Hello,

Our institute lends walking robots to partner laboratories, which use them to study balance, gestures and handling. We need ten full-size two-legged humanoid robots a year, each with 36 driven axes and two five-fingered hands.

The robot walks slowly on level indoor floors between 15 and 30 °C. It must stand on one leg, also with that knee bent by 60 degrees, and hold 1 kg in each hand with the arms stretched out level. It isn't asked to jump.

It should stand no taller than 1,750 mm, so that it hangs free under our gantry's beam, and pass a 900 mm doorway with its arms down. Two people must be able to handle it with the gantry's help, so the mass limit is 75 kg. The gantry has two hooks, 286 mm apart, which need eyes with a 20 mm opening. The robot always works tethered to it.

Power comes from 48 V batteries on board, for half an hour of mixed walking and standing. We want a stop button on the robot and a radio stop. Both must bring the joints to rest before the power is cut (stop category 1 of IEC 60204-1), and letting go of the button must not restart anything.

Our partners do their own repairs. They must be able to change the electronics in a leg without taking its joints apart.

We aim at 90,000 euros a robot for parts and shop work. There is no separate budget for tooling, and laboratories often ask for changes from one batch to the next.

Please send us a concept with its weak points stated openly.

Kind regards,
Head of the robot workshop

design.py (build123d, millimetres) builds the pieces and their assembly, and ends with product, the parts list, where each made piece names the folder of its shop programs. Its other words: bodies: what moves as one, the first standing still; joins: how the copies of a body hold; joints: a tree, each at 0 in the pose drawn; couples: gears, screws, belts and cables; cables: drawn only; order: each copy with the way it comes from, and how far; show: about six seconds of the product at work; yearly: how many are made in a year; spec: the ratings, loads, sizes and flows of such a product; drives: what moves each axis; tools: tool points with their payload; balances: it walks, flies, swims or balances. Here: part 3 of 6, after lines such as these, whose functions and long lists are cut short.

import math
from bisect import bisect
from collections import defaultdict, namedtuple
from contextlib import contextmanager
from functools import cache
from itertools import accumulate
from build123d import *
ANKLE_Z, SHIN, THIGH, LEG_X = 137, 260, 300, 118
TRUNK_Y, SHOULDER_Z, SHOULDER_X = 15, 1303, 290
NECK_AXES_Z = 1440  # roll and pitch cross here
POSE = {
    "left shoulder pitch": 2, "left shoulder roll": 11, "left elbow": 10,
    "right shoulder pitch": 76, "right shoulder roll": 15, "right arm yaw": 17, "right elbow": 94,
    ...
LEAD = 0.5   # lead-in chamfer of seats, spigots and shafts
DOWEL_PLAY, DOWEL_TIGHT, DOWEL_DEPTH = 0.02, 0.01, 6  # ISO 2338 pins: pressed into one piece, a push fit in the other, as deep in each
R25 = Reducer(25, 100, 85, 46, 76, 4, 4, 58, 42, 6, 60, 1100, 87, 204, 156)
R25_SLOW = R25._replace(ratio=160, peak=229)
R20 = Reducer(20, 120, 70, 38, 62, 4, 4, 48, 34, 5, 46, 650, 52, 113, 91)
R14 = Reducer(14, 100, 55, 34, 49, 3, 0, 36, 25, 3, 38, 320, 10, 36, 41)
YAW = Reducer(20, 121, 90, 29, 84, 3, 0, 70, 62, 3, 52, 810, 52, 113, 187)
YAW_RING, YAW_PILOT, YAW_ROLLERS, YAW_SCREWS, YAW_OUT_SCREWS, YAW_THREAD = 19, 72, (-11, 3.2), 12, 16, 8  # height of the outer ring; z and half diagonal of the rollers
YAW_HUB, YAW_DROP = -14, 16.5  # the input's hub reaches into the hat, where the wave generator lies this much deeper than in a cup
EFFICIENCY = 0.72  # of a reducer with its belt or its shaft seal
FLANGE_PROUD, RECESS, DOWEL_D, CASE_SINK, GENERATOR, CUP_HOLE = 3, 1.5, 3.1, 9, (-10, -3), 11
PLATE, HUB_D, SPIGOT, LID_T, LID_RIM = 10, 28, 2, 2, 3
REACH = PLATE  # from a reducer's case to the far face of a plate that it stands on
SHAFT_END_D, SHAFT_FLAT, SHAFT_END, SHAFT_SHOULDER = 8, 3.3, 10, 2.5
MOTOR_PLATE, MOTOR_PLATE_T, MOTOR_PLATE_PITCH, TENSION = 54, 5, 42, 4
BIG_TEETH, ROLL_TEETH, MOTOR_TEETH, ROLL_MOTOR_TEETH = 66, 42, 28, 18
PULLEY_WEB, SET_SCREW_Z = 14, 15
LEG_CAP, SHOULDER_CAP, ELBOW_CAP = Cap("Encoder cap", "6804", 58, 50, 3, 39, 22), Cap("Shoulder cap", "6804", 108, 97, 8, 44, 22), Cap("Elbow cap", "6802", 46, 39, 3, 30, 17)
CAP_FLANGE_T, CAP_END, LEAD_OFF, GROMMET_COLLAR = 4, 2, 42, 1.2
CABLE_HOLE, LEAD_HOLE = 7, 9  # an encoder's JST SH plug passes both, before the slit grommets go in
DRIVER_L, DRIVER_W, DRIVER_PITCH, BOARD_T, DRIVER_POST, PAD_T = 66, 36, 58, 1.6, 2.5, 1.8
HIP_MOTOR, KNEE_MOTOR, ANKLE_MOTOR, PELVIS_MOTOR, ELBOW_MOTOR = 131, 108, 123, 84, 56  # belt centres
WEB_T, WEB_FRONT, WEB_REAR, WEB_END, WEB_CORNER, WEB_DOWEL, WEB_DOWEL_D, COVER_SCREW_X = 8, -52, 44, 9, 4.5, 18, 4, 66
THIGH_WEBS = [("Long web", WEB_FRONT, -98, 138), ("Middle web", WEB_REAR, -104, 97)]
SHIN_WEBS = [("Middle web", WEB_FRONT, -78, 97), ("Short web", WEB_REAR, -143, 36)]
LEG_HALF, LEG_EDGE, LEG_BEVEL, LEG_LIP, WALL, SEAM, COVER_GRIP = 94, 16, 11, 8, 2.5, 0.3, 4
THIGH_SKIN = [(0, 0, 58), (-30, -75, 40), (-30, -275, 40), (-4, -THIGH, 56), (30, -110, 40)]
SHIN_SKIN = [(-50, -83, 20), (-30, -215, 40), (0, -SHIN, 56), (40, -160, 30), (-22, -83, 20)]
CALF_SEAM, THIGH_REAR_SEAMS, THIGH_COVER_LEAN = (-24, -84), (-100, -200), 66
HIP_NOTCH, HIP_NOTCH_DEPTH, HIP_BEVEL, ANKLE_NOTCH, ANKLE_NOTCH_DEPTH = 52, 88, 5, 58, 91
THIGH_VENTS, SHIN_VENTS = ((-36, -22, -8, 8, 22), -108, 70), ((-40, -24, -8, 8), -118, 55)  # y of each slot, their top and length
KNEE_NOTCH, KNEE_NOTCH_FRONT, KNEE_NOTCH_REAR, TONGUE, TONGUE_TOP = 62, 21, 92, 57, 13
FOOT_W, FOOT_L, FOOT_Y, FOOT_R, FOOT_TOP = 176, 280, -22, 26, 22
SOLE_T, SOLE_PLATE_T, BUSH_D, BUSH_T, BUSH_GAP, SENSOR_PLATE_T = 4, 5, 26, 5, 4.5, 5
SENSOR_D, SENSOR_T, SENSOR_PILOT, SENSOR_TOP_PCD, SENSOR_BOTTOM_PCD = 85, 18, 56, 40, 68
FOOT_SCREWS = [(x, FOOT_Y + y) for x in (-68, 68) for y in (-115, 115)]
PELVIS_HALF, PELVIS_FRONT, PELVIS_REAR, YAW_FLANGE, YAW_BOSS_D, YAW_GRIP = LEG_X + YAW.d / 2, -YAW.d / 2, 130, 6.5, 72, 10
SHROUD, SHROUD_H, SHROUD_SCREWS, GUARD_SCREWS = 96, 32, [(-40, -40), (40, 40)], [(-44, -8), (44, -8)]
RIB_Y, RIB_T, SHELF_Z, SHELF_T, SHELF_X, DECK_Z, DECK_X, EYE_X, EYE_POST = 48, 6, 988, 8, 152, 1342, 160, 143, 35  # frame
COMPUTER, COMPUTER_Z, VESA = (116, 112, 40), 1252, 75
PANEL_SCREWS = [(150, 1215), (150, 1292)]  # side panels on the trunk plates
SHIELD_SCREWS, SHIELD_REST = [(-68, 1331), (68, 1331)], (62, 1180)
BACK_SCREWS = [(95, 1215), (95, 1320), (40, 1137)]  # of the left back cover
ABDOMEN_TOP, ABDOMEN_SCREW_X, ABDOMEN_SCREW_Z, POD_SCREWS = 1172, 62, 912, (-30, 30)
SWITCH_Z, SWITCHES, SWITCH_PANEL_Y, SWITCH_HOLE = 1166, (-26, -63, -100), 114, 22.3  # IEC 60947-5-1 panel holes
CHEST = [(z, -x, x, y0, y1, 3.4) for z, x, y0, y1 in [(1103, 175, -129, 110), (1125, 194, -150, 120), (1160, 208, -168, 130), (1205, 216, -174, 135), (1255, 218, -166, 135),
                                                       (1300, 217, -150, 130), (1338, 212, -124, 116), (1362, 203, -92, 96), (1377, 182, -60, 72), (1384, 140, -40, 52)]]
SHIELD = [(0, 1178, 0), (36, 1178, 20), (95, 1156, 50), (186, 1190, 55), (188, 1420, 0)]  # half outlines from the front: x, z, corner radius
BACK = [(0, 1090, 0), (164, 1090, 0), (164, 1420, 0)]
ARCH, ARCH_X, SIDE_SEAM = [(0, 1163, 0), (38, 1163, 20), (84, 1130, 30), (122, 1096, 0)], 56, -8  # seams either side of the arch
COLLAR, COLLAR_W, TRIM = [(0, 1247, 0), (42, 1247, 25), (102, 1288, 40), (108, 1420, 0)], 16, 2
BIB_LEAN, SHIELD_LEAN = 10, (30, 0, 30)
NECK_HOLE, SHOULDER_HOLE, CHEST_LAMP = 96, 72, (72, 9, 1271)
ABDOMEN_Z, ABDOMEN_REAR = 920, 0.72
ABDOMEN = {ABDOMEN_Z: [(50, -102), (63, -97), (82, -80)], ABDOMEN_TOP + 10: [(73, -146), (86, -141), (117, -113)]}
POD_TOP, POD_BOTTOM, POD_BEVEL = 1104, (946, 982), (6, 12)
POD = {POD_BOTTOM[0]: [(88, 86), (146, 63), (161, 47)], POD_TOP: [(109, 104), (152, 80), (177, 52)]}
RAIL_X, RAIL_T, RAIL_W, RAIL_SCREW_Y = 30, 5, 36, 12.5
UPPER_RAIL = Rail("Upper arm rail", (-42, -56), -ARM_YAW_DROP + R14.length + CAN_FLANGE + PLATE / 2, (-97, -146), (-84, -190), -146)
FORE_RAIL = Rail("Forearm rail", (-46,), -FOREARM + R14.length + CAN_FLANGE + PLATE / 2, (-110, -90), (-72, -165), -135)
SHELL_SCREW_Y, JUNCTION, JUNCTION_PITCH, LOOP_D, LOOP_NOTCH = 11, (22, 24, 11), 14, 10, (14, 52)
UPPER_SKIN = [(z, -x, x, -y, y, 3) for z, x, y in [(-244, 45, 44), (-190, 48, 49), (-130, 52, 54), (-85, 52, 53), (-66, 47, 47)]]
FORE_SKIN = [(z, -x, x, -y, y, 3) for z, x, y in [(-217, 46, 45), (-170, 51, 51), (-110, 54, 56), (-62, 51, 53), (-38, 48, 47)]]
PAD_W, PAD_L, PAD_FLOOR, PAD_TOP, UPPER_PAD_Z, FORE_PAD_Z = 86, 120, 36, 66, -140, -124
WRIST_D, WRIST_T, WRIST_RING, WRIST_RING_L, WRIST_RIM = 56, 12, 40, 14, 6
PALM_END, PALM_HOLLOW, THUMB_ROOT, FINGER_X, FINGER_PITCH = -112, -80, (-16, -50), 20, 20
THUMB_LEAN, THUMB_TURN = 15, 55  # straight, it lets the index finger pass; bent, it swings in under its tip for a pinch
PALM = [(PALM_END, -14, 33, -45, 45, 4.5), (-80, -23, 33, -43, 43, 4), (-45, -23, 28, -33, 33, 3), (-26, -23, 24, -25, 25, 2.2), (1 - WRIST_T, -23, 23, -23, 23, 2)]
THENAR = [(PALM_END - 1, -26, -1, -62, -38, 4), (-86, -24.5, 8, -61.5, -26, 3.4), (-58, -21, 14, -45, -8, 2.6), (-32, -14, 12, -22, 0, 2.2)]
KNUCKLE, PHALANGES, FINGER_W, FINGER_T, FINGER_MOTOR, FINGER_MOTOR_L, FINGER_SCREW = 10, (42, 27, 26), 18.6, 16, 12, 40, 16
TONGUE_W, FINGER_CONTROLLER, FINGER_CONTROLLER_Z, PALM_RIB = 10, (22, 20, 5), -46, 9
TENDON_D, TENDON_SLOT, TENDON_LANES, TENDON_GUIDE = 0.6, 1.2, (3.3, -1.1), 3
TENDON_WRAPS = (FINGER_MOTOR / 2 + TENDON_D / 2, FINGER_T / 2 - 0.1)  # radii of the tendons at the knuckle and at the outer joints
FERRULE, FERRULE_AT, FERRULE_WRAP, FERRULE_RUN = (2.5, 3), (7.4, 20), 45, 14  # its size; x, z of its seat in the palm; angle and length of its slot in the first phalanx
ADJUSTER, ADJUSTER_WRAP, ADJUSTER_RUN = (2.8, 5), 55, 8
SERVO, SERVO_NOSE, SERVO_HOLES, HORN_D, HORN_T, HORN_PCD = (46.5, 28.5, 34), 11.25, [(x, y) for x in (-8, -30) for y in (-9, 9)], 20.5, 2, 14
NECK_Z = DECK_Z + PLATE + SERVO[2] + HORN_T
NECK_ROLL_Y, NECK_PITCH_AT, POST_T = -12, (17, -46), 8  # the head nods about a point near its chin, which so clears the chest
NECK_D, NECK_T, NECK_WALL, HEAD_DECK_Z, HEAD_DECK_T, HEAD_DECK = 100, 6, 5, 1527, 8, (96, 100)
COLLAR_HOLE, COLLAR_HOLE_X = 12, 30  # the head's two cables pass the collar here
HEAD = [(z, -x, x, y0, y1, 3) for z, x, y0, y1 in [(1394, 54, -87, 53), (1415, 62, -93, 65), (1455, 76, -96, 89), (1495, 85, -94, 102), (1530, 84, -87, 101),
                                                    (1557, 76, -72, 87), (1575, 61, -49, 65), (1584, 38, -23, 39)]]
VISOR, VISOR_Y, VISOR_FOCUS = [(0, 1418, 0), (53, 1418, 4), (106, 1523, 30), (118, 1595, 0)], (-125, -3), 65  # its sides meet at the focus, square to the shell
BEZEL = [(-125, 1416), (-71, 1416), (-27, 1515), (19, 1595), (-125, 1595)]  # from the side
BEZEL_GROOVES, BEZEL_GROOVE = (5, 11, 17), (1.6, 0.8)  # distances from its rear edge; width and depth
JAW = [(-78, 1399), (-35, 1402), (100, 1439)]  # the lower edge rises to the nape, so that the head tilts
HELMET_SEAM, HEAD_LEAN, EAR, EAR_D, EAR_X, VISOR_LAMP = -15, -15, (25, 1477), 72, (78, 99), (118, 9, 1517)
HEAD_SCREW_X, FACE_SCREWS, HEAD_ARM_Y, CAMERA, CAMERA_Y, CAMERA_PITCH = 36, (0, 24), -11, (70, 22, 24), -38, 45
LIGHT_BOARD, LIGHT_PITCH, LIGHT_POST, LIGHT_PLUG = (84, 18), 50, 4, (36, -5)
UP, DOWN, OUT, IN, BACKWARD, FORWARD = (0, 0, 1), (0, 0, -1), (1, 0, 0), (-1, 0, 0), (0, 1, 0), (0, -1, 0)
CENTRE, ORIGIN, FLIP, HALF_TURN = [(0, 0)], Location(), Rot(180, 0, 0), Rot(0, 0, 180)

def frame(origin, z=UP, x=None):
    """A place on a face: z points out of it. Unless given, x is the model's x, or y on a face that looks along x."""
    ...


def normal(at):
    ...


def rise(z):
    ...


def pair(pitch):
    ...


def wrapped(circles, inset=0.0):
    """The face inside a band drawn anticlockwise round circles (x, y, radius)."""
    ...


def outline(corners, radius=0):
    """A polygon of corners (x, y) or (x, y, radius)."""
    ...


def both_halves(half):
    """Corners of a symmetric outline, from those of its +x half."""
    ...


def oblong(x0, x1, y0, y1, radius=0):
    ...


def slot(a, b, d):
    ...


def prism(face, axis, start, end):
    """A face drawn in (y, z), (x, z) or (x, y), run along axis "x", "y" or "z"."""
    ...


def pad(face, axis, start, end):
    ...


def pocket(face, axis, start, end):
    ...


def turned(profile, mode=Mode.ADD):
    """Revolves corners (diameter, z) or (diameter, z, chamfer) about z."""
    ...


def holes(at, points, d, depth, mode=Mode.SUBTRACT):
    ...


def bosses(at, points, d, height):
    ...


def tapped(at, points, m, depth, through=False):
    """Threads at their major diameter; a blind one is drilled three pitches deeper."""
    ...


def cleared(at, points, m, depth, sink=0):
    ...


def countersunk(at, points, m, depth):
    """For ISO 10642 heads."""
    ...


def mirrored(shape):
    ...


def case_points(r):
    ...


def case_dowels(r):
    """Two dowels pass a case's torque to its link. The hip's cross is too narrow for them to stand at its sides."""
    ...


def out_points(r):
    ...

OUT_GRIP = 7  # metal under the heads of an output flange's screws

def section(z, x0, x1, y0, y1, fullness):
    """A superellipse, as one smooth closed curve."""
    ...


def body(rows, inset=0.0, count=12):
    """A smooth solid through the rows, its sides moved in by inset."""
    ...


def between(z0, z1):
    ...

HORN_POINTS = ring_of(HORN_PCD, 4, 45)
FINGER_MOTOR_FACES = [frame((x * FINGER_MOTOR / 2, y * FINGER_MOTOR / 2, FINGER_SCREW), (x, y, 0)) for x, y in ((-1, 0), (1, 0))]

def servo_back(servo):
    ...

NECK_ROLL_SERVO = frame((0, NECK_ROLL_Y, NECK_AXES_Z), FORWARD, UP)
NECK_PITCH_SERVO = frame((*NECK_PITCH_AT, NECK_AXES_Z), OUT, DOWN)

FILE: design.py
POST_Y = NECK_ROLL_Y + HORN_T + SERVO[2]
POST_POINTS = [(x, POST_Y + POST_T / 2) for x in (-9, 9)]
HEAD_ARM_POINTS = [(NECK_PITCH_AT[0] + POST_T / 2, HEAD_ARM_Y + y) for y in (-12, 12)]


def make_neck_collar():
    with BuildPart() as collar:
        turned([(0, 0), (NECK_D, 0, LEAD), (NECK_D, NECK_T, 2), (0, NECK_T)])
        cleared(rise(NECK_T), HORN_POINTS, 2.5, NECK_T)
        countersunk(FLIP, [(x, -y) for x, y in POST_POINTS], 3, NECK_T)
        holes(rise(NECK_T), [(COLLAR_HOLE_X, 0)], COLLAR_HOLE, NECK_T)
    return collar.part


def make_neck_post():
    with BuildPart() as post:
        pad(outline(both_halves([(16, NECK_Z + NECK_T, 0), (16, NECK_AXES_Z + 4, 8)])), "y", POST_Y, POST_Y + POST_T)
        cleared(servo_back(NECK_ROLL_SERVO) * rise(POST_T), SERVO_HOLES, 2.5, POST_T)
        tapped(frame((0, 0, NECK_Z + NECK_T), DOWN), [(x, -y) for x, y in POST_POINTS], 3, 7)
    return post.part


def make_neck_bracket():
    x, y = NECK_PITCH_AT
    back, low = x - HORN_T - SERVO[2], NECK_AXES_Z - 12
    with BuildPart() as bracket:
        pad(outline([(y - 14, low, 4), (NECK_ROLL_Y, low, 0), (NECK_ROLL_Y, low + 24, 0), (y + 14, low + 48, 4), (y - 14, low + 48, 4)]), "x", back - NECK_WALL, back)
        pad(oblong(NECK_ROLL_Y - NECK_WALL, NECK_ROLL_Y, low, low + 24), "x", back, 11)
        cleared(NECK_ROLL_SERVO * rise(NECK_WALL), HORN_POINTS, 2.5, NECK_WALL)
        cleared(servo_back(NECK_PITCH_SERVO) * rise(NECK_WALL), SERVO_HOLES, 2.5, NECK_WALL)
    return bracket.part


def make_head_arm():
    x, y = NECK_PITCH_AT
    with BuildPart() as arm:
        pad(wrapped([(y, NECK_AXES_Z, 12), *[(v + math.copysign(5, v - HEAD_ARM_Y), HEAD_DECK_Z - 1, 1) for _, v in HEAD_ARM_POINTS[::-1]]]), "x", x, x + POST_T)
        cleared(NECK_PITCH_SERVO * rise(POST_T), HORN_POINTS, 2.5, POST_T)
        tapped(rise(HEAD_DECK_Z), HEAD_ARM_POINTS, 3, 9)
    return arm.part


LIGHT_FACE = frame((0, -HEAD_DECK[1] / 2 - COVER_GRIP, VISOR_LAMP[2]), FORWARD)
HELMET_FACE, FACE_POINTS = frame((0, HEAD_DECK[1] / 2, HEAD_DECK_Z + HEAD_DECK_T / 2), BACKWARD), [(y, 0) for y in FACE_SCREWS]


def deck_side(way):
    return frame((way * HEAD_DECK[0] / 2, 0, HEAD_DECK_Z + HEAD_DECK_T / 2), (way, 0, 0))


def make_head_deck():
    (width, length), top = HEAD_DECK, HEAD_DECK_Z + HEAD_DECK_T
    with BuildPart() as deck:
        pad(oblong(-width / 2, width / 2, -length / 2, length / 2, 5), "z", HEAD_DECK_Z, top)
        pocket(oblong(-36, 8, -23, 38, 9), "z", HEAD_DECK_Z, top)
        cleared(rise(top), HEAD_ARM_POINTS + [(x, CAMERA_Y) for x, _ in pair(CAMERA_PITCH)], 3, HEAD_DECK_T)
        tapped(HELMET_FACE, pair(2 * HEAD_SCREW_X), 3, 7)
        for way in (-1, 1):
            tapped(deck_side(way), FACE_POINTS, 3, 7)
    return deck.part


# ================================================================ Covers
# ---------------------------------------------------------------- Legs
def leg_body(circles, inset):
    """Its edges are round outside and bevelled inside, which stiffens them."""
    block = prism(wrapped(circles, inset), "x", inset - LEG_HALF, LEG_HALF - inset)
    edges = [e for f in block.faces().filter_by(Axis.X) for e in f.edges()]
    return block.fillet(LEG_EDGE - inset, edges) if inset < WALL else block.chamfer(LEG_BEVEL - inset, None, edges)


def leaning(shape, angle):
    """A cover that is too long for its printer is drawn as it lies aslant in there."""
    with BuildPart() as cover:
        add(shape.rotate(Axis.X, angle))
    return cover.part


def leg_shell(circles, notches, extra=lambda inset: [], bevelled=lambda block, inset: block):
    """A closed shell, less notches(grown), whose edges turn in as lips."""
    def block(inset):
        with BuildPart(mode=Mode.PRIVATE) as solid:
            add([leg_body(circles, inset), *extra(inset)])
            add(notches(inset), mode=Mode.SUBTRACT)
        return bevelled(solid.part, inset)

    with BuildPart() as shell:
        add(block(0))
        add(block(WALL), mode=Mode.SUBTRACT)
        add(leg_body(circles, LEG_LIP), mode=Mode.SUBTRACT)
    return shell.part


def web_points(top, height):
    """Where a web takes the cover's screws, as (x, z)."""
    return [(x, z) for x in (-COVER_SCREW_X, COVER_SCREW_X) for z in (top - WEB_END, top - height + WEB_END)]


def vents(places, top, length):
    for y in places:
        pocket(slot((y, top), (y, top - length), 5), "x", -LEG_HALF - 1, -LEG_HALF + 5)


@cache
def thigh_shell():
    notches = lambda g: [prism(slot((0, HIP_NOTCH - HIP_NOTCH_DEPTH), (0, 80), 2 * (HIP_NOTCH + g)), "y", -90, 90),
                         prism(oblong(-KNEE_NOTCH - g, KNEE_NOTCH + g, -THIGH - 90, -THIGH + KNEE_NOTCH_FRONT + g, 10 + g), "y", -90, 10),
                         prism(oblong(-KNEE_NOTCH - g, KNEE_NOTCH + g, -THIGH - 90, -THIGH + KNEE_NOTCH_REAR + g, 10 + g), "y", 10, 90)]

    def bevelled(block, inset):
        """A bevel runs round the hip's notch."""
        rim = [e for e in block.edges() - block.edges().filter_by(Axis.Y) if e.center().Z > -THIGH / 2 and all(abs(v.X) < HIP_NOTCH + inset + 0.1 for v in e.vertices())]
        return block.chamfer(HIP_BEVEL - 0.6 * inset, None, rim)

    with BuildPart() as shell:
        add(leg_shell(THIGH_SKIN, notches, bevelled=bevelled))
        pocket(wrapped([(0, 0, 40), (0, -THIGH, 37)]), "x", LEG_HALF - 7, LEG_HALF + 1)
        holes(frame((-LEG_HALF, 0, 0), IN), [(0, 0), (0, THIGH)], LEG_CAP.flange_d + 4, 6)
        holes(frame((-LEG_HALF, 0, 0), IN), [(0, LEAD_OFF), (0, THIGH - LEAD_OFF)], LEAD_HOLE + 3, 6)
        vents(*THIGH_VENTS)
    return shell.part


@cache
def shin_shell():
    notches = lambda g: [prism(slot((0, ANKLE_NOTCH_DEPTH - ANKLE_NOTCH - SHIN), (0, -SHIN - 80), 2 * (ANKLE_NOTCH + g)), "y", -90, 90)]

    def tongue(inset):
        block = prism(oblong(inset - TONGUE, TONGUE - inset, -90, TONGUE_TOP - inset), "y", inset - 70, -47 + inset)
        edges = [e for e in block.edges() if e.center().Z > -89 and e.center().Y < -50]
        return [block.chamfer(4.5, None, edges) if inset else block.fillet(8, edges)]

    with BuildPart() as shell:
        add(leg_shell(SHIN_SKIN, notches, tongue))
        pocket(oblong(WALL - TONGUE, TONGUE - WALL, -50, 40, 4), "z", -125, -55)
        half = MOTOR_PLATE / 2 + TENSION
        pocket(Pos(0, ANKLE_MOTOR - SHIN) * oblong(-half, half, -half, half, 8), "x", LEG_HALF - 8, LEG_HALF + 1)
        holes(frame((LEG_HALF + 1, 0, -SHIN), OUT), CENTRE, R20.d + 4, 9)
        holes(frame((-LEG_HALF, 0, -SHIN), IN), CENTRE, LEG_CAP.flange_d + 4, 6)
        holes(frame((-LEG_HALF, 0, LEAD_OFF - SHIN), IN), CENTRE, LEAD_HOLE + 3, 6)
        vents(*SHIN_VENTS)
    return shell.part


def leg_cover(shell, circles, web, jog=0):
    """The half of a shell on the side of that web, with four counterbored posts that stand on it. Above the calf, the seam jogs forward."""
    _, y, top, height = web
    way = 1 if y > 0 else -1
    face = frame((0, y + way * WEB_T / 2, 0), (0, way, 0))
    points = [(x, -way * z) for x, z in web_points(top, height)]
    with BuildPart() as cover:
        add(shell)
        seam = [(0, -400), (0, CALF_SEAM[1] - 22), (jog, CALF_SEAM[1]), (jog, 100)] if jog else [(0, -400), (0, 100)]
        add(prism(outline([(y + way * SEAM, z) for y, z in seam] + [(way * 100, 100), (way * 100, -400)]), "x", -100, 100), mode=Mode.INTERSECT)
        add([leg_body(circles, WALL / 2) & (face * Pos(*p) * Solid.make_cylinder(5.5, 30)) for p in points])
        cleared(face * rise(30), points, 3, 30, 30 - COVER_GRIP)
    return cover.part


@cache
def make_thigh_front_cover_left():
    """Its two tips are rounded at the seam."""
    hip, knee = THIGH_SKIN[0][2] - 0.2, -THIGH - THIGH_SKIN[3][2] + 0.2
    with BuildPart() as cover:
        add(leg_cover(thigh_shell(), THIGH_SKIN, THIGH_WEBS[0]))
        add(prism(oblong(-100, -SEAM - 0.05, knee, hip, 1.2), "x", -100, 100), mode=Mode.INTERSECT)
    return leaning(cover.part, THIGH_COVER_LEAN)


@cache
def make_shin_front_cover_left():
    return leg_cover(shin_shell(), SHIN_SKIN, SHIN_WEBS[0], CALF_SEAM[0])

@cache
def thigh_rear(k):
    """The rear cover is sintered in three sections, which are glued together."""
    top, bottom = (100, *THIGH_REAR_SEAMS, -400)[k:k + 2]
    with BuildPart() as cover:
        add(leg_cover(thigh_shell(), THIGH_SKIN, THIGH_WEBS[1]) & between(bottom + 0.05, top - 0.05))
    return cover.part


@cache
def calf(way):
    """The outer (1) or inner (-1) half of the calf, which slopes so that the knee folds."""
    with BuildPart() as cover:
        add(leg_cover(shin_shell(), SHIN_SKIN, SHIN_WEBS[1], CALF_SEAM[0]))
        split(bisect_by=Plane((way * SEAM, 0, 0), z_dir=(way, 0, 0)))
    return cover.part


def make_thigh_rear_top_left():
    return thigh_rear(0)


def make_thigh_rear_middle_left():
    return thigh_rear(1)


def make_thigh_rear_bottom_left():
    return thigh_rear(2)


def make_outer_calf_left():
    return calf(1)


def make_inner_calf_left():
    return calf(-1)


def make_thigh_front_cover_right():
    return mirrored(make_thigh_front_cover_left())


def make_shin_front_cover_right():
    return mirrored(make_shin_front_cover_left())


def make_thigh_rear_top_right():
    return mirrored(make_thigh_rear_top_left())


def make_thigh_rear_middle_right():
    return mirrored(make_thigh_rear_middle_left())


def make_thigh_rear_bottom_right():
    return mirrored(make_thigh_rear_bottom_left())


def make_outer_calf_right():
    return mirrored(make_outer_calf_left())


def make_inner_calf_right():
    return mirrored(make_inner_calf_left())


def foot_outline(inset=0.0):
    return oblong(inset - FOOT_W / 2, FOOT_W / 2 - inset, FOOT_Y - FOOT_L / 2 + inset, FOOT_Y + FOOT_L / 2 - inset, FOOT_R - inset)


def make_foot_cover():
    plate_top = SOLE_T + SOLE_PLATE_T
    with BuildPart() as cover:
        pad(foot_outline(), "z", SOLE_T + 0.5, FOOT_TOP)
        fillet(cover.edges().group_by(Axis.Z)[-1], 8)
        pocket(foot_outline(WALL), "z", SOLE_T, FOOT_TOP - 7)
        pocket(foot_outline(8), "z", SOLE_T, FOOT_TOP - WALL)
        bosses(rise(plate_top), FOOT_SCREWS, 9, FOOT_TOP - WALL - plate_top)
        holes(rise(plate_top) * FLIP, [(x, -y) for x, y in FOOT_SCREWS], 2.3, 10)
        holes(rise(FOOT_TOP), CENTRE, SENSOR_D + 5, WALL)
    return cover.part


# ---------------------------------------------------------------- Waist
def make_waist_shroud():
    with BuildPart() as shroud:
        pad(oblong(-SHROUD / 2, SHROUD / 2, -SHROUD / 2, SHROUD / 2, 7), "z", 0, SHROUD_H)
        chamfer(shroud.edges().group_by(Axis.Z)[-1], 1.5)
        holes(rise(SHROUD_H), CENTRE, R25.d + 4, SHROUD_H)
        pocket(oblong(-33, 33, -5, 9, 2), "y", -SHROUD, SHROUD)  # air passes round the waist's reducer, from these arches to the slots
        pocket(slot((-22, SHROUD_H - 6), (22, SHROUD_H - 6), 4), "y", -SHROUD, SHROUD)
        cleared(rise(SHROUD_H), SHROUD_SCREWS, 3, SHROUD_H, SHROUD_H - COVER_GRIP)
    return shroud.part


def make_waist_guard():
    """A cup over the waist pulley, with a gate for the belt; +z points away from the pelvis."""
    with BuildPart() as guard:
        turned([(72, 0), (77, 0), (77, 36, 2), (46, 36), (46, 58, 2), (0, 58), (0, 55.5), (41, 55.5), (41, 33.5), (72, 33.5)])
        add([prism(slot(p, (p[0] * 0.85, p[1]), 11), "z", 0, COVER_GRIP) - Solid.make_cylinder(37, COVER_GRIP) for p in [(x, -y) for x, y in GUARD_SCREWS]])
        cleared(rise(COVER_GRIP), [(x, -y) for x, y in GUARD_SCREWS], 3, COVER_GRIP)
        pocket(oblong(-34, 34, -50, -14), "z", 0, 31)
    return guard.part


# ---------------------------------------------------------------- Chest
def chest(inset=0.0):
    return body(CHEST, inset, 20)


@cache
def chest_shell():
    with BuildPart() as shell:
        add(chest() & between(CHEST[0][0] + 4, 1400))
        add(chest(WALL) & between(1000, CHEST[-1][0] - WALL - 0.5), mode=Mode.SUBTRACT)
        holes(rise(1400), CENTRE, NECK_HOLE, 45)
        holes(rise(1400), pair(2 * EYE_X), 24, 45)
    return shell.part


def front_view(half, y0, y1, grow=0.0):
    face = outline(both_halves(half))
    return prism(Face(face.outer_wire().offset_2d(grow, Kind.INTERSECTION)) if grow else face, "y", y0, y1)


def rib_face(way):
    """The outer face of the front (-1) or rear (1) trunk plate; on it a point (x, z) is at (x, -way * z)."""
    return frame((0, way * (RIB_Y + RIB_T), 0), (0, way, 0))


def on_rib(way, points):
    return [(x, -way * z) for x, z in points]


def posts(way, points, skin):
    """Hollow posts from a cover down to a trunk plate."""
    add([skin & (rib_face(way) * Pos(*p) * Solid.make_cylinder(6.5, 140)) for p in on_rib(way, points)])
    cleared(rib_face(way) * rise(140), on_rib(way, points), 4, 140, 140 - COVER_GRIP)


def make_chest_bib():
    """The middle of the shield. Its seam runs under the collar trim."""
    width, height, z = CHEST_LAMP
    with BuildPart() as bib:
        add(chest_shell() & front_view(COLLAR, -200, -SEAM, -COLLAR_W / 2 - 0.1))
        posts(-1, SHIELD_SCREWS, chest(WALL / 2))
        pocket(slot((height / 2 - width / 2, z), (width / 2 - height / 2, z), height), "y", -200, -120)
    return leaning(bib.part, BIB_LEAN)


@cache
def make_chest_shield_left():
    """A boss behind its lower edge passes a push on to the abdomen cover."""
    x, z = SHIELD_REST
    with BuildPart() as shield:
        add(chest_shell() & front_view(SHIELD, -200, -SEAM))
        add(chest(WALL / 2) & (frame((x, ABDOMEN[ABDOMEN_TOP + 10][0][1] - SEAM, z), FORWARD) * Solid.make_cylinder(5, 40)))
        add(front_view(COLLAR, -210, 10, -COLLAR_W / 2), mode=Mode.SUBTRACT)
        split(bisect_by=Plane((0.05, 0, 0), z_dir=OUT))  # a glued seam below the collar
    with BuildPart() as aslant:
        add(Rot(*SHIELD_LEAN) * shield.part)
    return aslant.part


def make_chest_shield_right():
    return mirrored(make_chest_shield_left())


def make_chest_lens():
    """A pale inlay, which is not lit."""
    width, height, z = CHEST_LAMP
    with BuildPart() as lens:
        add(chest(-TRIM) & prism(slot((height / 2 - width / 2, z), (width / 2 - height / 2, z), height - 0.2), "y", -200, -154))
    return lens.part


def make_collar_trim():
    """The raised band on the shield, which runs up over the shoulders."""
    with BuildPart() as trim:
        add(chest(-TRIM) & front_view(COLLAR, -200, -48))
        add([front_view(COLLAR, -210, 0, -COLLAR_W), chest(-0.15)], mode=Mode.SUBTRACT)
    return trim.part


@cache
def make_back_cover_left():
    with BuildPart() as back:
        add(chest_shell() & prism(oblong(SEAM, BACK[1][0], SEAM, 200), "z", 1000, 1400))
        posts(1, BACK_SCREWS, chest(WALL / 2))
        add([prism(slot((14, z), (54, z), 5), "y", 100, 200) for z in range(COMPUTER_Z - 36, COMPUTER_Z + 37, 12)], mode=Mode.SUBTRACT)
    return back.part


def make_back_cover_right():
    """Carries main switch, stop button and charge socket in a well."""
    well = lambda g: oblong(SWITCHES[-1] - 20 - g, SWITCHES[0] + 20 + g, SWITCH_Z - 22 - g, SWITCH_Z + 22 + g, 12 + g)
    with BuildPart() as back:
        add(mirrored(make_back_cover_left()))
        add(chest(WALL / 2) & prism(well(WALL), "y", SWITCH_PANEL_Y - 3, 200))
        pocket(well(0), "y", SWITCH_PANEL_Y, 200)
        holes(frame((0, SWITCH_PANEL_Y, SWITCH_Z), BACKWARD), [(x, 0) for x in SWITCHES], SWITCH_HOLE, 4)
    return back.part


def grey_chest(plan, front=True):
    """What the shield, the back covers and the arch over the abdomen leave of the chest, within a plan."""
    add(chest_shell() & prism(plan, "z", 1000, 1400))
    add(front_view(SHIELD if front else BACK, -210, 210, 2 * SEAM), mode=Mode.SUBTRACT)
    add(front_view(ARCH + [(122, 1050, 0)], -210, -60) if front else front_view(SHIELD, -20, SEAM, 2 * SEAM), mode=Mode.SUBTRACT)


def make_chest_arch():
    with BuildPart() as arch:
        grey_chest(oblong(0.05 - ARCH_X, ARCH_X - 0.05, -200, -60))
    return arch.part


def side_panel(way):
    """A quarter of the chest round the shield or the back cover."""
    with BuildPart() as panel:
        grey_chest(oblong(ARCH_X + 0.05, 250, *sorted((SIDE_SEAM + way * SEAM, way * 200))), way < 0)
        y = way * (RIB_Y + RIB_T)
        add([chest(WALL / 2) & prism(oblong(x - 9, 250, z - 11, z + 11, 5), "y", y, y + way * COVER_GRIP) for x, z in PANEL_SCREWS])
        cleared(rib_face(way) * rise(COVER_GRIP), on_rib(way, PANEL_SCREWS), 4, COVER_GRIP)
        holes(frame((250, 0, SHOULDER_Z), OUT), CENTRE, SHOULDER_HOLE, 60)
        pocket(slot((12, SHOULDER_Z + 20), (34, SHOULDER_Z + 47), 16), "x", 180, 250)  # the arm's cable slips in from the shoulder opening
        add([prism(slot((SIDE_SEAM + way * 10, z), (SIDE_SEAM + way * 40, z), 5), "x", 185, 250) for z in (1160, 1176, 1192, 1208)], mode=Mode.SUBTRACT)
    return panel.part


@cache
def make_chest_panel_left():
    return side_panel(-1)


@cache
def make_back_panel_left():
    return side_panel(1)


def make_chest_panel_right():
    return mirrored(make_chest_panel_left())


def make_back_panel_right():
    return mirrored(make_back_panel_left())


# ---------------------------------------------------------------- Abdomen
def abdomen_body(inset=0.0, depth=1.0):
    """Flat facets that taper down to the waist; the rear half is shallower."""
    wires = []
    for z, half in ABDOMEN.items():
        corners = [(x, y * depth) for x, y in half] + [(half[-1][0], 40)]
        wires.append(rise(z) * outline(both_halves(corners)).outer_wire().offset_2d(-inset or 1e-3, Kind.INTERSECTION))
    return Solid.make_loft(wires, ruled=True)


@cache
def abdomen_quarter(depth, top):
    """Drawn left in front of the front trunk plate: screwed to it at the top, under the chest, and by a lip at the bottom."""
    face, y = rib_face(-1), -RIB_Y - RIB_T
    with BuildPart() as half:
        add(abdomen_body(0, depth) & between(ABDOMEN_Z, top + 9))
        add(abdomen_body(WALL, depth) & between(ABDOMEN_Z + WALL, 1200), mode=Mode.SUBTRACT)
        split(bisect_by=Plane((0, -SEAM, 0), z_dir=FORWARD))
        pocket(oblong(-66, 66, y, 10), "z", ABDOMEN_Z - 1, ABDOMEN_Z + 5)
        pocket(oblong(-150, 150, y - 1, 10), "z", SHELF_Z - 14, 1200)
        pad(oblong(-38, 38, ABDOMEN_SCREW_Z - 6, ABDOMEN_Z + 1, 3), "y", y - COVER_GRIP, y)
        cleared(face * rise(COVER_GRIP), [(30, ABDOMEN_SCREW_Z)], 4, COVER_GRIP)
        posts(-1, [(ABDOMEN_SCREW_X, top)], abdomen_body(WALL / 2, depth))
        split(bisect_by=Plane((0.1, 0, 0), z_dir=OUT))  # the seam lies under the belly plate
    return half.part


def make_abdomen_cover_left():
    return abdomen_quarter(1, ABDOMEN_TOP)


def make_abdomen_cover_right():
    return mirrored(make_abdomen_cover_left())


def make_loin_cover_right():
    return abdomen_quarter(ABDOMEN_REAR, POD_TOP + 8)


def make_loin_cover_left():
    return mirrored(make_loin_cover_right())


def facet(k):
    """The belly's front (0) or the facet beside it (1): a place on its lower edge, y up along it."""
    (z0, low), (z1, high) = ABDOMEN.items()
    a, b, c = (Vector(-low[0][0], low[0][1], z0), Vector(*low[0], z0), Vector(0, high[0][1], z1)) if k == 0 else (Vector(*low[0], z0), Vector(*low[1], z0), Vector(*high[0], z1))
    up = (c - ((a + b) / 2 if k == 0 else a)).normalized()
    normal = (b - a).cross(up).normalized()
    return Location(Plane((a + b) / 2 + normal * 0.1, x_dir=up.cross(normal), z_dir=normal))


def make_belly_plate():
    with BuildPart() as plate:
        pad(outline(both_halves([(49, 1, 3), (69.5, 244, 3)])), "z", 0, TRIM)
    return plate.part


def make_belly_strip():
    with BuildPart() as strip:
        pad(oblong(-6.5, 6.5, 2, 216, 2), "z", 0, TRIM)
        chamfer(strip.edges().group_by(Axis.Z)[-1], 1)
    return strip.part


def pod_body(inset):
    """Its upright corners have a facet, and its upper edge a bevel."""
    (low, high), (bevel, drop), wires = POD.values(), POD_BEVEL, []
    for z, half, narrower in ((POD_BOTTOM[0], low, 0), (POD_TOP - drop, high, 0), (POD_TOP, high, bevel)):
        (x, y), *facet = half
        corners = [(x - 30, y + 14), *facet]
        wires.append(rise(z) * outline([(x, -y) for x, y in corners] + corners[::-1]).outer_wire().offset_2d(-inset - narrower or 1e-3, Kind.INTERSECTION))
    x0, x1 = low[0][0], low[-1][0]
    slope = Vector(POD_BOTTOM[0] - POD_BOTTOM[1], 0, x1 - x0).normalized()
    return Solid.make_loft(wires, ruled=True).split(Plane(Vector(x0, 0, POD_BOTTOM[0] + 1) + slope * inset, z_dir=slope))


def make_battery_pod():
    (z0, ((x0, _), *_)), (z1, ((x1, _), *_)) = POD.items()
    face = frame((SHELF_X, 0, SHELF_Z + SHELF_T / 2), OUT)
    points = [(y, 0) for y in POD_SCREWS]
    with BuildPart() as pod:
        add(pod_body(0))
        add(pod_body(WALL), mode=Mode.SUBTRACT)
        split(bisect_by=Plane((x0, 0, z0), z_dir=(z1 - z0, 0, x0 - x1)))
        add([pod_body(WALL / 2) & (face * Pos(*p) * Solid.make_cylinder(5.5, 30)) for p in points])
        cleared(face * rise(30), points, 3, 30, 30 - COVER_GRIP)
    return pod.part


# ---------------------------------------------------------------- Arms
def pad_outline(grow=0.0):
    return Face(section(0, -PAD_W / 2 - grow, PAD_W / 2 + grow, -PAD_L / 2 - grow, PAD_L / 2 + grow, 3.4))


def shell_screws(rail):
    """The screws of a front half shell, two into each rail."""
    return [frame((way * (RAIL_X + RAIL_T), -SHELL_SCREW_Y, z), (way, 0, 0)) for way in (1, -1) for z in rail.shell]


def arm_shell(rows, rail, pad_z, scoop=0, notches=(), gate=None):
    """Drawn as a front half; a rear one is turned about the arm. A front is scooped at its top (+) or bottom (-) for the elbow's bend.
    Notches (side, up or down) let the cable loops in to the junction boxes, and a gate in the top the leads of the joint above."""
    bottom, top = rows[0][0], rows[-1][0]
    well = lambda g: prism(Pos(0, pad_z) * pad_outline(0.3 + g), "y", -80, g - PAD_FLOOR)
    end, way = (top, 1) if scoop > 0 else (bottom, -1)
    bevel = lambda g: [prism(outline([(y, end + way * z) for y, z in ((-14, 2 - g), (-84, -abs(scoop) - g), (-84, 9), (-14, 9))]), "x", -70, 70)] if scoop else []
    with BuildPart() as shell:
        add(body(rows) & between(bottom + 0.5, top - 0.5))
        add([well(0), *bevel(0)], mode=Mode.SUBTRACT)
        add((body(rows, WALL) & between(bottom + 3, top - 3)).cut(well(WALL), *bevel(3)), mode=Mode.SUBTRACT)
        split(bisect_by=Plane((0, -SEAM, 0), z_dir=FORWARD))
        holes(rise(bottom + 10), CENTRE, R14.d + 4, 11)
        pocket(oblong(-RAIL_X - RAIL_T - 6, RAIL_X + RAIL_T + 6, -22, 22, 3), "z", top - 12, top + 1)
        for face in shell_screws(rail):
            add(body(rows, WALL / 2) & (face * Solid.make_cylinder(5, 30)))
            cleared(face * rise(30), CENTRE, 3, 30, 30 - COVER_GRIP)
        for side, way in notches:
            pocket(oblong(-LOOP_D - 2, 8, *sorted(rail.junction + way * v for v in LOOP_NOTCH), 5), "x", side * 40, side * 70)
        if gate:
            pocket(gate, "z", top - 12, top + 1)
    return shell.part


def make_upper_arm_front_shell():
    return arm_shell(UPPER_SKIN, UPPER_RAIL, UPPER_PAD_Z, scoop=-28, gate=oblong(-12, 12, -35, -10, 4))


@cache
def make_upper_arm_rear_shell_left():
    return arm_shell(UPPER_SKIN, UPPER_RAIL, UPPER_PAD_Z, notches=[(-1, 1), (1, -1)])


def make_upper_arm_rear_shell_right():
    return mirrored(make_upper_arm_rear_shell_left())


def make_forearm_front_shell():
    return arm_shell(FORE_SKIN, FORE_RAIL, FORE_PAD_Z, scoop=38)


@cache
def make_forearm_rear_shell_left():
    return arm_shell(FORE_SKIN, FORE_RAIL, FORE_PAD_Z, notches=[(1, 1)], gate=oblong(12, 32, -34, -10, 4))


def make_forearm_rear_shell_right():
    return mirrored(make_forearm_rear_shell_left())


def make_arm_pad():
    height = PAD_TOP - PAD_FLOOR
    with BuildPart() as cushion:
        loft([pad_outline(), rise(height - 11) * pad_outline(), rise(height - 2) * pad_outline(-5), rise(height) * pad_outline(-10)], ruled=True)
        loft([pad_outline(-3), rise(height - 12) * pad_outline(-3), rise(height - 3) * pad_outline(-9)], ruled=True, mode=Mode.SUBTRACT)
    return cushion.part


# ---------------------------------------------------------------- Hands
FINGER_ROOTS = {name: frame((FINGER_X, FINGER_PITCH * k, PALM_END - KNUCKLE)) for name, k in (("index", -1.5), ("middle", -0.5), ("ring", 0.5), ("little", 1.5))}
FINGER_ROOTS["thumb"] = Pos(*THUMB_ROOT, PALM_END - KNUCKLE - 1) * Rot(0, THUMB_LEAN, 0) * Rot(0, 0, 180 + THUMB_TURN)
WRIST_SCREWS = [frame((0, way * 23, -WRIST_T - WRIST_RING_L / 2), (0, way, 0)) for way in (-1, 1)]


def finger_screw(root):
    """The screw that holds a finger motor in its socket, from the palm's face."""
    return root * FINGER_MOTOR_FACES[root is FINGER_ROOTS["thumb"]] * rise(3)


def ferrule_pockets():
    """In both walls of a motor's socket: a tendon's ferrule stands on the pocket's floor, its rope runs down a slit, and the motor shuts it in."""
    (d, length), (x, z), lane = FERRULE, FERRULE_AT, TENDON_LANES[0]
    half = d / 2 + 0.15
    slits = [prism(oblong(-x - 0.45, x + 0.45, y - 0.45, y + 0.45), "z", 0, z) for y in (-lane, lane)]
    return [prism(oblong(-x - half, x + half, -lane - half, lane + half), "z", z, z + length + 0.3), *slits]


@cache
def make_palm_left():
    socket = oblong(*[way * (FINGER_MOTOR / 2 + 0.1) for way in (-1, 1)] * 2)
    with BuildPart() as palm:
        add(body(PALM) & between(PALM_END, -WRIST_T))
        pocket(outline([(-40, PALM_HOLLOW + 8), (2, PALM_HOLLOW - 2, 10), (8, PALM_END - 1), (-40, PALM_END - 1)]), "y", -60, 60)
        add(body(THENAR, 0, 8) & between(PALM_END, 0))
        add(body(PALM, 3) & prism(outline([(-40, PALM_HOLLOW + 11), (40, PALM_HOLLOW - 6), (40, -WRIST_T - WRIST_RING_L - 3), (-40, -WRIST_T - WRIST_RING_L - 3)]), "y", -60, 60), mode=Mode.SUBTRACT)
        holes(frame((FINGER_ROOTS["thumb"] * rise(FINGER_MOTOR_L - 4)).position, (0, -0.6, -0.8)), CENTRE, 7, 40)
        holes(rise(-WRIST_T), CENTRE, WRIST_RING + 0.4, WRIST_RING_L + 0.5)
        holes(rise(-WRIST_T), CENTRE, 30, WRIST_RING_L + 6)
        for root in FINGER_ROOTS.values():
            add(root * prism(socket, "z", 0, FINGER_MOTOR_L - 6 + (14 if root.position.X > 0 else 4)), mode=Mode.SUBTRACT)
            cleared(finger_screw(root) * rise(12), CENTRE, 2, 16, 12)
            add([root * cut for cut in ferrule_pockets()], mode=Mode.SUBTRACT)
        add(body(PALM, 1) & prism(oblong(PALM_RIB, 40, -6, 6), "z", -56, -36))
        for face in WRIST_SCREWS:
            cleared(face * rise(4), CENTRE, 3, 8, 4)
    return palm.part


def make_palm_right():
    return mirrored(make_palm_left())


def on_drum(radius, angle, y):
    """A place on a joint's drum, so many degrees above its +x side; z runs down along the tendon."""
    return Rot(0, -angle, 0) * frame((radius, y, 0), DOWN)


def slant(across, along):
    return math.degrees(math.asin(across / along))


# Where each pair leaves the drum at its bone's root, and where it meets the one at the end. A rib under the motor's nose keeps the first pair
# wrapped round it, and the slanting anchors wrap the other ends, so that a tendon's way keeps its length within 0.1 mm until the finger is shut.
GUIDE_DROP = TENDON_WRAPS[0] + TENDON_GUIDE + 0.1
TENDON_ANGLES = [(slant(TENDON_WRAPS[0] + TENDON_GUIDE, GUIDE_DROP), slant(TENDON_WRAPS[1] - TENDON_GUIDE, PHALANGES[0] - GUIDE_DROP)), (slant(2 * TENDON_WRAPS[1], PHALANGES[1]),) * 2]


def ferrule_seat(k, y):
    """Where a tendon of that pair begins, seen from the joint at its bone's root: in the palm, or in the first phalanx."""
    return on_drum(TENDON_WRAPS[1], FERRULE_WRAP, y) * rise(-FERRULE_RUN) if k else frame((FERRULE_AT[0], y, FERRULE_AT[1]), DOWN)


def adjuster_seat(y):
    """Where a tendon ends, in the link that it pulls round."""
    return on_drum(TENDON_WRAPS[1], -ADJUSTER_WRAP, y) * rise(ADJUSTER_RUN)


def tendon_slot(angle, y, length):
    """It comes down along a tangent that meets a tongue's drum at that angle, and follows the drum out into the open."""
    floor = TENDON_WRAPS[1] - TENDON_D / 2
    with BuildSketch(mode=Mode.PRIVATE) as way:
        with BuildLine():
            arc = CenterArc((0, 0), floor, 0, -angle - 10)
            Polyline(arc @ 1, (floor + TENDON_SLOT, (arc @ 1).Y), (floor + TENDON_SLOT, length), (floor, length), arc @ 0)
        make_face()
    return Rot(0, -angle, 0) * prism(way.face(), "y", y - TENDON_SLOT / 2, y + TENDON_SLOT / 2)


def phalanx(length, widths, crossing=None, ending=None):
    """Forked at its root, which is the origin; it points down and bends toward -x. One pair of tendons may cross in it, and one may end in it."""
    r, tip, fork = FINGER_T / 2, crossing is None, FINGER_MOTOR if ending is None else TONGUE_W
    with BuildPart() as bone:
        end = -length - (0 if tip else r)
        pad(outline(both_halves([(widths[1] / 2, end), (widths[0] / 2, r)])), "x", -r - 1, r + 1)
        add(prism(outline(both_halves([(r - 1.25 * tip, end), (r, r)])), "y", -15, 15), mode=Mode.INTERSECT)
        fillet([e for e in bone.edges() if e.center().Z < r - 0.1 and (tip or e.center().Z > end + 0.1)], 5)
        add(prism(wrapped([(0, 0, r + 0.01), (0, -length - (20 if tip else 0), r + 0.01 if tip else r - 0.5)]), "y", -15, 15), mode=Mode.INTERSECT)
        pocket(oblong(-12, 12, -fork / 2 - 0.3, fork / 2 + 0.3), "z", -r - 0.7, 12)
        if not tip:
            for way in (-1, 1):
                pocket(oblong(-12, 12, *sorted((way * TONGUE_W / 2, way * 15))), "z", -length - 12, -length + r + 0.7)
            add([turn * rise(-length) * tendon_slot(TENDON_ANGLES[crossing][1], TENDON_LANES[crossing], length - 7) for turn in (ORIGIN, HALF_TURN)], mode=Mode.SUBTRACT)
            holes(frame((0, 15, -length), BACKWARD), CENTRE, 2.4, 30)
        if ending is None:
            pocket(oblong(-1.55, 1.55, -1.55, 1.55), "y", -15, 15)
            bosses(frame((0, -fork / 2 - 1, -GUIDE_DROP), BACKWARD), CENTRE, 2 * TENDON_GUIDE - TENDON_D - 0.1, fork + 2)
            for joint in (rise(-length), HALF_TURN * rise(-length)):
                add(joint * tendon_slot(FERRULE_WRAP, -TENDON_LANES[1], FERRULE_RUN + 1), mode=Mode.SUBTRACT)
                holes(joint * ferrule_seat(1, -TENDON_LANES[1]), CENTRE, FERRULE[0] + 0.3, 10)
        else:
            holes(frame((0, 15, 0), BACKWARD), CENTRE, 2.1, 30)
            for at in (turn * adjuster_seat(TENDON_LANES[ending]) for turn in (ORIGIN, HALF_TURN)):
                holes(at, CENTRE, TENDON_SLOT, ADJUSTER_RUN)
                holes(at * FLIP, CENTRE, ADJUSTER[0] + 0.3, 10)
    return bone.part


def make_first_phalanx():
    return phalanx(PHALANGES[0], (FINGER_W, 17.6), crossing=0)


def make_middle_phalanx():
    return phalanx(PHALANGES[1], (17.6, 16.6), crossing=1, ending=0)


def make_fingertip():
    return phalanx(PHALANGES[2], (16.8, 14.5), ending=1)


def make_thumb_tip():
    """It follows the first phalanx directly, and so takes the first pair of tendons."""
    return phalanx(PHALANGES[2], (16.8, 14.5), ending=0)


# ---------------------------------------------------------------- Head
def head(inset=0.0):
    return body(HEAD, inset, 18)


@cache
def head_shell():
    with BuildPart() as shell:
        add(head() & between(HEAD[0][0] + 1, 1600))
        add(head(WALL) & between(HEAD[0][0] + 1 + WALL, HEAD[-1][0] - WALL - 0.5), mode=Mode.SUBTRACT)
        pocket(outline([(JAW[0][0], 1390), *JAW, (JAW[-1][0], 1390)]), "x", -100, 100)
    return shell.part


def bezel_zone(grow=0.0):
    return prism(Face(outline(BEZEL).outer_wire().offset_2d(grow or 1e-3, Kind.INTERSECTION)), "x", -120, 120)


def lamp_slot(grow=0.0):
    width, height, z = VISOR_LAMP
    return slot((height / 2 - width / 2, z), (width / 2 - height / 2, z), height + 2 * grow)


def visor_zone(grow=0.0):
    wires = []
    for y in (VISOR_Y[0], VISOR_Y[1] + grow):
        narrow = (VISOR_FOCUS - y) / (VISOR_FOCUS - VISOR_Y[0])
        wires.append(Pos(0, y, 0) * (Plane.XZ * outline(both_halves([(x and narrow * x + 1.5 * grow, z - grow, r) for x, z, r in VISOR])).outer_wire()))
    return Solid.make_loft(wires, ruled=True)


def visor(way):
    """The pane above (1) or below (-1) the light strip."""
    with BuildPart() as pane:
        add(head_shell() & visor_zone())
        pocket(lamp_slot(), "y", -130, -40)
        split(bisect_by=Plane((0, 0, VISOR_LAMP[2] + way * 0.05), z_dir=(0, 0, way)))  # a seam at each end of the strip
    return pane.part


def make_upper_visor():
    return visor(1)


def make_lower_visor():
    return visor(-1)


def make_visor_lens():
    with BuildPart() as lens:
        add(head(-0.6) & prism(lamp_slot(-0.1), "y", -130, -40))
        add(head(5), mode=Mode.SUBTRACT)
    return lens.part


def bezel_grooves():
    """They run up both sides of the bezel, along its rear edge."""
    (width, depth), edge = BEZEL_GROOVE, BEZEL[1:4]
    bands = [outline([(y - off, z) for y, z in edge] + [(y - off - width, z) for y, z in edge[::-1]]) for off in BEZEL_GROOVES]
    return [(prism(band, "x", -100, 100) & between(1425, 1562)) - head(depth) for band in bands]


def make_face_bezel():
    """Frames the visor. Two arms reach back along the head's deck; their screws lie under the helmet, so that the face comes off whole."""
    x, y = HEAD_DECK[0] / 2, -HEAD_DECK[1] / 2
    with BuildPart() as bezel:
        add(head_shell() & bezel_zone())
        add(visor_zone(0.1), mode=Mode.SUBTRACT)
        add(bezel_grooves(), mode=Mode.SUBTRACT)
        add(head(WALL / 2) & prism(oblong(-100, 100, HEAD_DECK_Z - 2, HEAD_DECK_Z + 10), "y", y - COVER_GRIP, y))
        pad(oblong(-30, 30, VISOR_LAMP[2] - 6, HEAD_DECK_Z), "y", y - COVER_GRIP, y)
        bosses(LIGHT_FACE, pair(LIGHT_PITCH), 7, LIGHT_POST)
        holes(LIGHT_FACE * rise(LIGHT_POST), pair(LIGHT_PITCH), 2.3, LIGHT_POST + COVER_GRIP)
        for way in (-1, 1):
            pad(oblong(y - 1, FACE_SCREWS[-1] + 6, HEAD_DECK_Z - 2, HEAD_DECK_Z + 10), "x", way * x, way * (x + COVER_GRIP))
            cleared(deck_side(way) * rise(COVER_GRIP), FACE_POINTS, 3, COVER_GRIP)
    return leaning(bezel.part, HEAD_LEAN)


def make_helmet_front():
    """Cheeks and chin, with five microphone holes."""
    with BuildPart() as jaw:
        add(head_shell())
        split(bisect_by=Plane((0, HELMET_SEAM - SEAM, 0), z_dir=FORWARD))
        add(bezel_zone(0.1), mode=Mode.SUBTRACT)
        holes(frame((0, -105, 1407), FORWARD), [(x, 0) for x in range(-30, 31, 15)], 3.6, 30)
    return jaw.part


def make_helmet_rear():
    with BuildPart() as helmet:
        add(head_shell())
        split(bisect_by=Plane((0, HELMET_SEAM + SEAM, 0), z_dir=BACKWARD))
        add(bezel_zone(2 * SEAM), mode=Mode.SUBTRACT)
        add([head(WALL / 2) & (HELMET_FACE * Pos(*p) * Solid.make_cylinder(5.5, 60)) for p in pair(2 * HEAD_SCREW_X)])
        cleared(HELMET_FACE * rise(60), pair(2 * HEAD_SCREW_X), 3, 60, 60 - COVER_GRIP)
        for way in (-1, 1):
            ear = frame((way * (EAR_X[0] + 9), *EAR), (way, 0, 0))
            holes(ear, CENTRE, EAR_D, 18, Mode.ADD)
            holes(ear * rise(-3), CENTRE, EAR_D - 2 * WALL, 20)
            holes(ear, CENTRE, 30, 3)
    return leaning(helmet.part, HEAD_LEAN)


def make_ear():
    height = EAR_X[1] - EAR_X[0] - 9
    with BuildPart() as ear:
        turned([(24, -3), (29.6, -3), (29.6, 0), (EAR_D, 0), (EAR_D - 4, height - 4), (EAR_D - 20.3, height - 4), (EAR_D - 20.3, height, 1), (0, height), (0, height - 3), (24, height - 3)])
        add([Rot(0, 0, angle) * prism(slot((-3, 4), (3, 4), 3), "x", -EAR_D, 0) for angle in (-22, 0, 22)], mode=Mode.SUBTRACT)  # vents, toward the front
    return ear.part


def make_ear_ring():
    with BuildPart() as ring:
        turned([(EAR_D - 20, 0), (EAR_D - 4, 0), (EAR_D - 8, 3.5), (EAR_D - 20, 3.5)])
    return ring.part


# ================================================================ Assembly
PLACES, BODIES, BOUGHT = defaultdict(list), defaultdict(list), {}
JOINTS, COUPLES, DRIVES, JOINS, ORDER, DIGITS, LINKS = [], [], [], [], [], [], {}
open_groups = [ORDER]


class Link:
    """What moves as one. A right link (side -1) is worked out as a left one, and mirrored when it is placed."""

    def __init__(self, name, at=ORIGIN, side=1):
        self.name, self.at, self.side = name, at, side
        self.hand = "left" if side > 0 else "right"
        LINKS.setdefault(name, self)

    def seen_from(self, side, at=ORIGIN):
        return Link(self.name, self.at * at, side)

    def point(self, p):
        x, y, z = (self.at * Pos(*p)).position
        return [round(self.side * x, 3), round(y, 3), round(z, 3)]

    def way(self, v):
        x, y, z = (self.at * Pos(*v)).position - self.at.position
        return [round(self.side * x, 6), round(y, 6), round(z, 6)]

    def place(self, at, flip):
        """On the right side a piece is turned so that its own plane of symmetry (square to flip) does the mirroring."""
        if self.side > 0:
            return self.at * at
        plane = Plane(self.at * at)
        origin, x, z = (Vector(-v.X, v.Y, v.Z) for v in (plane.origin, plane.x_dir, plane.z_dir))
        return Location(Plane(origin, x_dir=-x if flip == "x" else x, z_dir=-z if flip == "z" else z))


def hinge(name, parent, at, axis, limits=None, angle=None):
    angle = POSE.get(name, 0) if angle is None else angle
    here = parent.seen_from(parent.side, at)
    JOINTS.append({"name": name, "type": "hinge", "on": parent.name, "moves": name + " link", "at": here.point((0, 0, 0)), "axis": [parent.side * v for v in here.way(axis)]})
    if limits:
        JOINTS[-1]["range"] = [limit - angle for limit in limits]
    return Link(name + " link", here.at * Location((0, 0, 0), axis, angle), parent.side)


def copy_of(piece, link, at=ORIGIN, flip="y"):
    PLACES[piece].append(link.place(at, flip))
    BODIES[link.name].append(f"{piece}-{len(PLACES[piece])}")
    return BODIES[link.name][-1]


def step(copies, link, way, travel=60, **words):
    steps = open_groups[-1]
    steps.append({"put": copies, **words} if words or not steps else {"put": copies, "from": link.way(way), "travel": travel})
    return copies


def put(piece, link, at=ORIGIN, way=None, travel=60, flip="y"):
    return step([copy_of(piece, link, at, flip)], link, way or normal(at), travel)[0]


@contextmanager
def aside(name, link, way, travel=60):
    """Builds a group on the bench, then brings it in."""
    open_groups.append([])
    yield
    ORDER.append({"group": name, "steps": open_groups.pop()})
    step(["@" + name], link, way, travel)


SCREW_NAMES = {"ISO4762": "Cap screw", "ISO7380": "Button screw", "ISO10642": "Countersunk screw", "ISO4026": "Set screw"}


def screws(link, at, points, m, length, standard="ISO4762"):
    # Screws in metal are set with thread locker
    piece, size = (f"Tapping screw {m}x{length}", f"{m}x{length}") if standard == "TAPPING" else (f"{SCREW_NAMES[standard]} M{m}x{length}", f"M{m}x{length}")
    BOUGHT[piece] = {"bought": f"{standard} {size}", "finish": "blackened steel"}
    return step([copy_of(piece, link, at * Pos(*p)) for p in points], link, normal(at), length + 2)


def shoulder_screws(piece, link, at, points):
    return step([copy_of(piece, link, at * Pos(*p)) for p in points], link, normal(at), 24)


def dowels(link, at, points, d, length, holder):
    """Pressed into the holder, whose face is at."""
    piece = f"Dowel {d}x{length}"
    BOUGHT[piece] = {"bought": f"ISO2338 {d}x{length}"}
    pins = step([copy_of(piece, link, at * Pos(*p, -DOWEL_DEPTH)) for p in points], link, normal(at), length + 2)
    JOINS.extend([pin, holder, "press"] for pin in pins)


def bearing(code, outer_link, inner_link, at, way, housing=None, travel=20):
    """Its outer ring is pressed into a turned housing; in a plate it slides in, and a cap holds it."""
    rings = [copy_of(f"Bearing {code} outer", outer_link, at), copy_of(f"Bearing {code} inner", inner_link, at)]
    step(rings, outer_link, way, travel)
    if housing:
        JOINS.append([rings[0], housing, "press"])
    return rings[1]


def small_board(piece, link, at):
    """It is screwed down on two spacers."""
    step([copy_of("Driver spacer", link, at * Pos(*p)) for p in pair(DRIVER_PITCH)], link, normal(at), 10)
    put(piece, link, at * rise(DRIVER_POST), travel=10)
    screws(link, at * rise(DRIVER_POST + BOARD_T), pair(DRIVER_PITCH), 3, 8)


def driver(link, at):
    """The transistors under the board, 1 mm high, squeeze the pad by a sixth."""
    put("Thermal pad", link, at, travel=10)
    small_board("Driver board", link, at)


# ---------------------------------------------------------------- Drives
Axis_ = namedtuple("Axis_", "child axis speed most")
AXES = {}


def driven(name, parent, at, axis, limits, speed, most=math.inf):
    """most is the torque at which the driver's current is limited, to spare the link."""
    AXES[name] = Axis_(hinge(name, parent, at, axis, limits), axis, speed, most)
    return AXES[name].child

def geared(motor, r, belt_ratio=1):
    """Rated and peak torque at the joint: what the motor gives there, or what the reducer bears."""
    gain = belt_ratio * r.ratio * EFFICIENCY
    return min(round(motor.rated * gain, 1), r.rated), min(round(motor.peak * gain), r.peak)


def drives(name, parts, rated, peak):
    a = AXES[name]
    DRIVES.append({"joint": name, "by": parts, "rated": rated, "peak": min(peak, a.most), "speed": a.speed, "brake": False})


def spinner(name, joint, carrier, at):
    """A shaft that turns on the carrier, in the sense in which the joint turns the reducer's output."""
    a = AXES[joint]
    sense = Vector(a.child.way(a.axis)).dot(Vector(carrier.way(normal(at)))) * (-1 if carrier is a.child else 1)
    return hinge(f"{joint} {name}", carrier, at, UP if sense > 0 else DOWN)


def reducer_name(r):
    return "Yaw reducer" if r is YAW else f"Reducer {r.size}" + f"-{r.ratio}" * (r is R25_SLOW)


def reducer(joint, r, carrier, case, output_link, output, shaft_link, generator="wave generator"):
    name = reducer_name(r)
    fixed, turning, o_ring, drop, sense = ("hat", "output ring", "Yaw input O-ring", YAW_DROP, 1) if r is YAW else ("case", "flexspline", f"O-ring {r.size}", 0, -1)
    parts = [copy_of(f"{name} {fixed}", carrier, case), copy_of(f"{name} rollers", carrier, case),
             copy_of(f"{name} {turning}", output_link, output * rise(r.length)), copy_of(f"{name} {generator}", shaft_link, rise(-drop))]
    step(parts, carrier, normal(case))
    put(o_ring, carrier, case * rise(-0.4), travel=10)
    COUPLES.append({"follows": shaft_link.name[:-5], "drive": joint, "ratio": sense * r.ratio, "between": [parts[3], parts[2]], "unit": True})
    return parts[0], parts[3]


def case_pins(r, carrier, case, holder, flange):
    if r.dowel:
        dowels(carrier, case, case_dowels(r), r.dowel, 2 * (DOWEL_DEPTH + int(flange) // 2), holder)


def case_screws(r, carrier, case, flange):
    grip = YAW_RING if r is YAW else r.length - FLANGE_PROUD - CASE_SINK
    screws(carrier, case * rise(-grip) * FLIP, case_points(r), r.case_m, 5 * math.ceil((grip + flange + 5) / 5))


def output_screws(r, link, output):
    screws(link, output * rise(-YAW_GRIP if r is YAW else -OUT_GRIP) * FLIP, out_points(r), r.out_m, 12 if r is R14 else 16)


def belt_reducer(joint, r, carrier, case, output_link, output, teeth, reach=REACH):
    """Reducer, input housing and shaft go onto the link's plate as one; then the pulley."""
    shaft_link, up, down = spinner("input", joint, carrier, case), normal(case), normal(case * FLIP)
    on_shaft = shaft_link.seen_from(carrier.side, case.inverse())
    housing, shaft, start, flange = ("Yaw housing", "Yaw shaft", YAW_HUB, YAW_FLANGE) if r is YAW else (f"Input housing {r.size}", "Input shaft", -SPIGOT, 0)
    with aside(f"{joint} reducer", carrier, down, reach + 16):
        unit, generator = reducer(joint, r, carrier, case, output_link, output, shaft_link)
        with aside(f"{joint} input", carrier, up, 13 - start):
            housing = put(housing, carrier, case)
            first = bearing("6800", carrier, on_shaft, case * rise(start), down, housing)
            shaft = put(shaft, shaft_link, way=DOWN, travel=reach + 20 - start)
            second = bearing("6800", carrier, on_shaft, case * rise(reach - 3), up, housing)
        case_pins(r, carrier, case, unit, flange)
    JOINS.extend([[first, shaft, "press"], [second, shaft, "press"], [generator, shaft, "glue"]])  # on its flat, with retaining compound
    case_screws(r, carrier, case, flange)
    pulley = put(f"Pulley {teeth}", shaft_link, rise(reach + SHAFT_SHOULDER), travel=14 if teeth == BIG_TEETH else 75)
    screws(shaft_link, rise(reach + SHAFT_SHOULDER + PULLEY_WEB), CENTRE, 4, 10, "ISO7380")
    return pulley


def motor_unit(joint, motor, r, belt_ratio, carrier, face):
    rotor_link = spinner("motor", joint, carrier, face)
    parts = [copy_of(f"Motor {motor.watts} W stator", carrier, face), copy_of(f"Motor {motor.watts} W rotor", rotor_link)]
    step(parts, carrier, normal(face * FLIP), 32)
    drives(joint, parts, *geared(motor, r, belt_ratio))
    return rotor_link
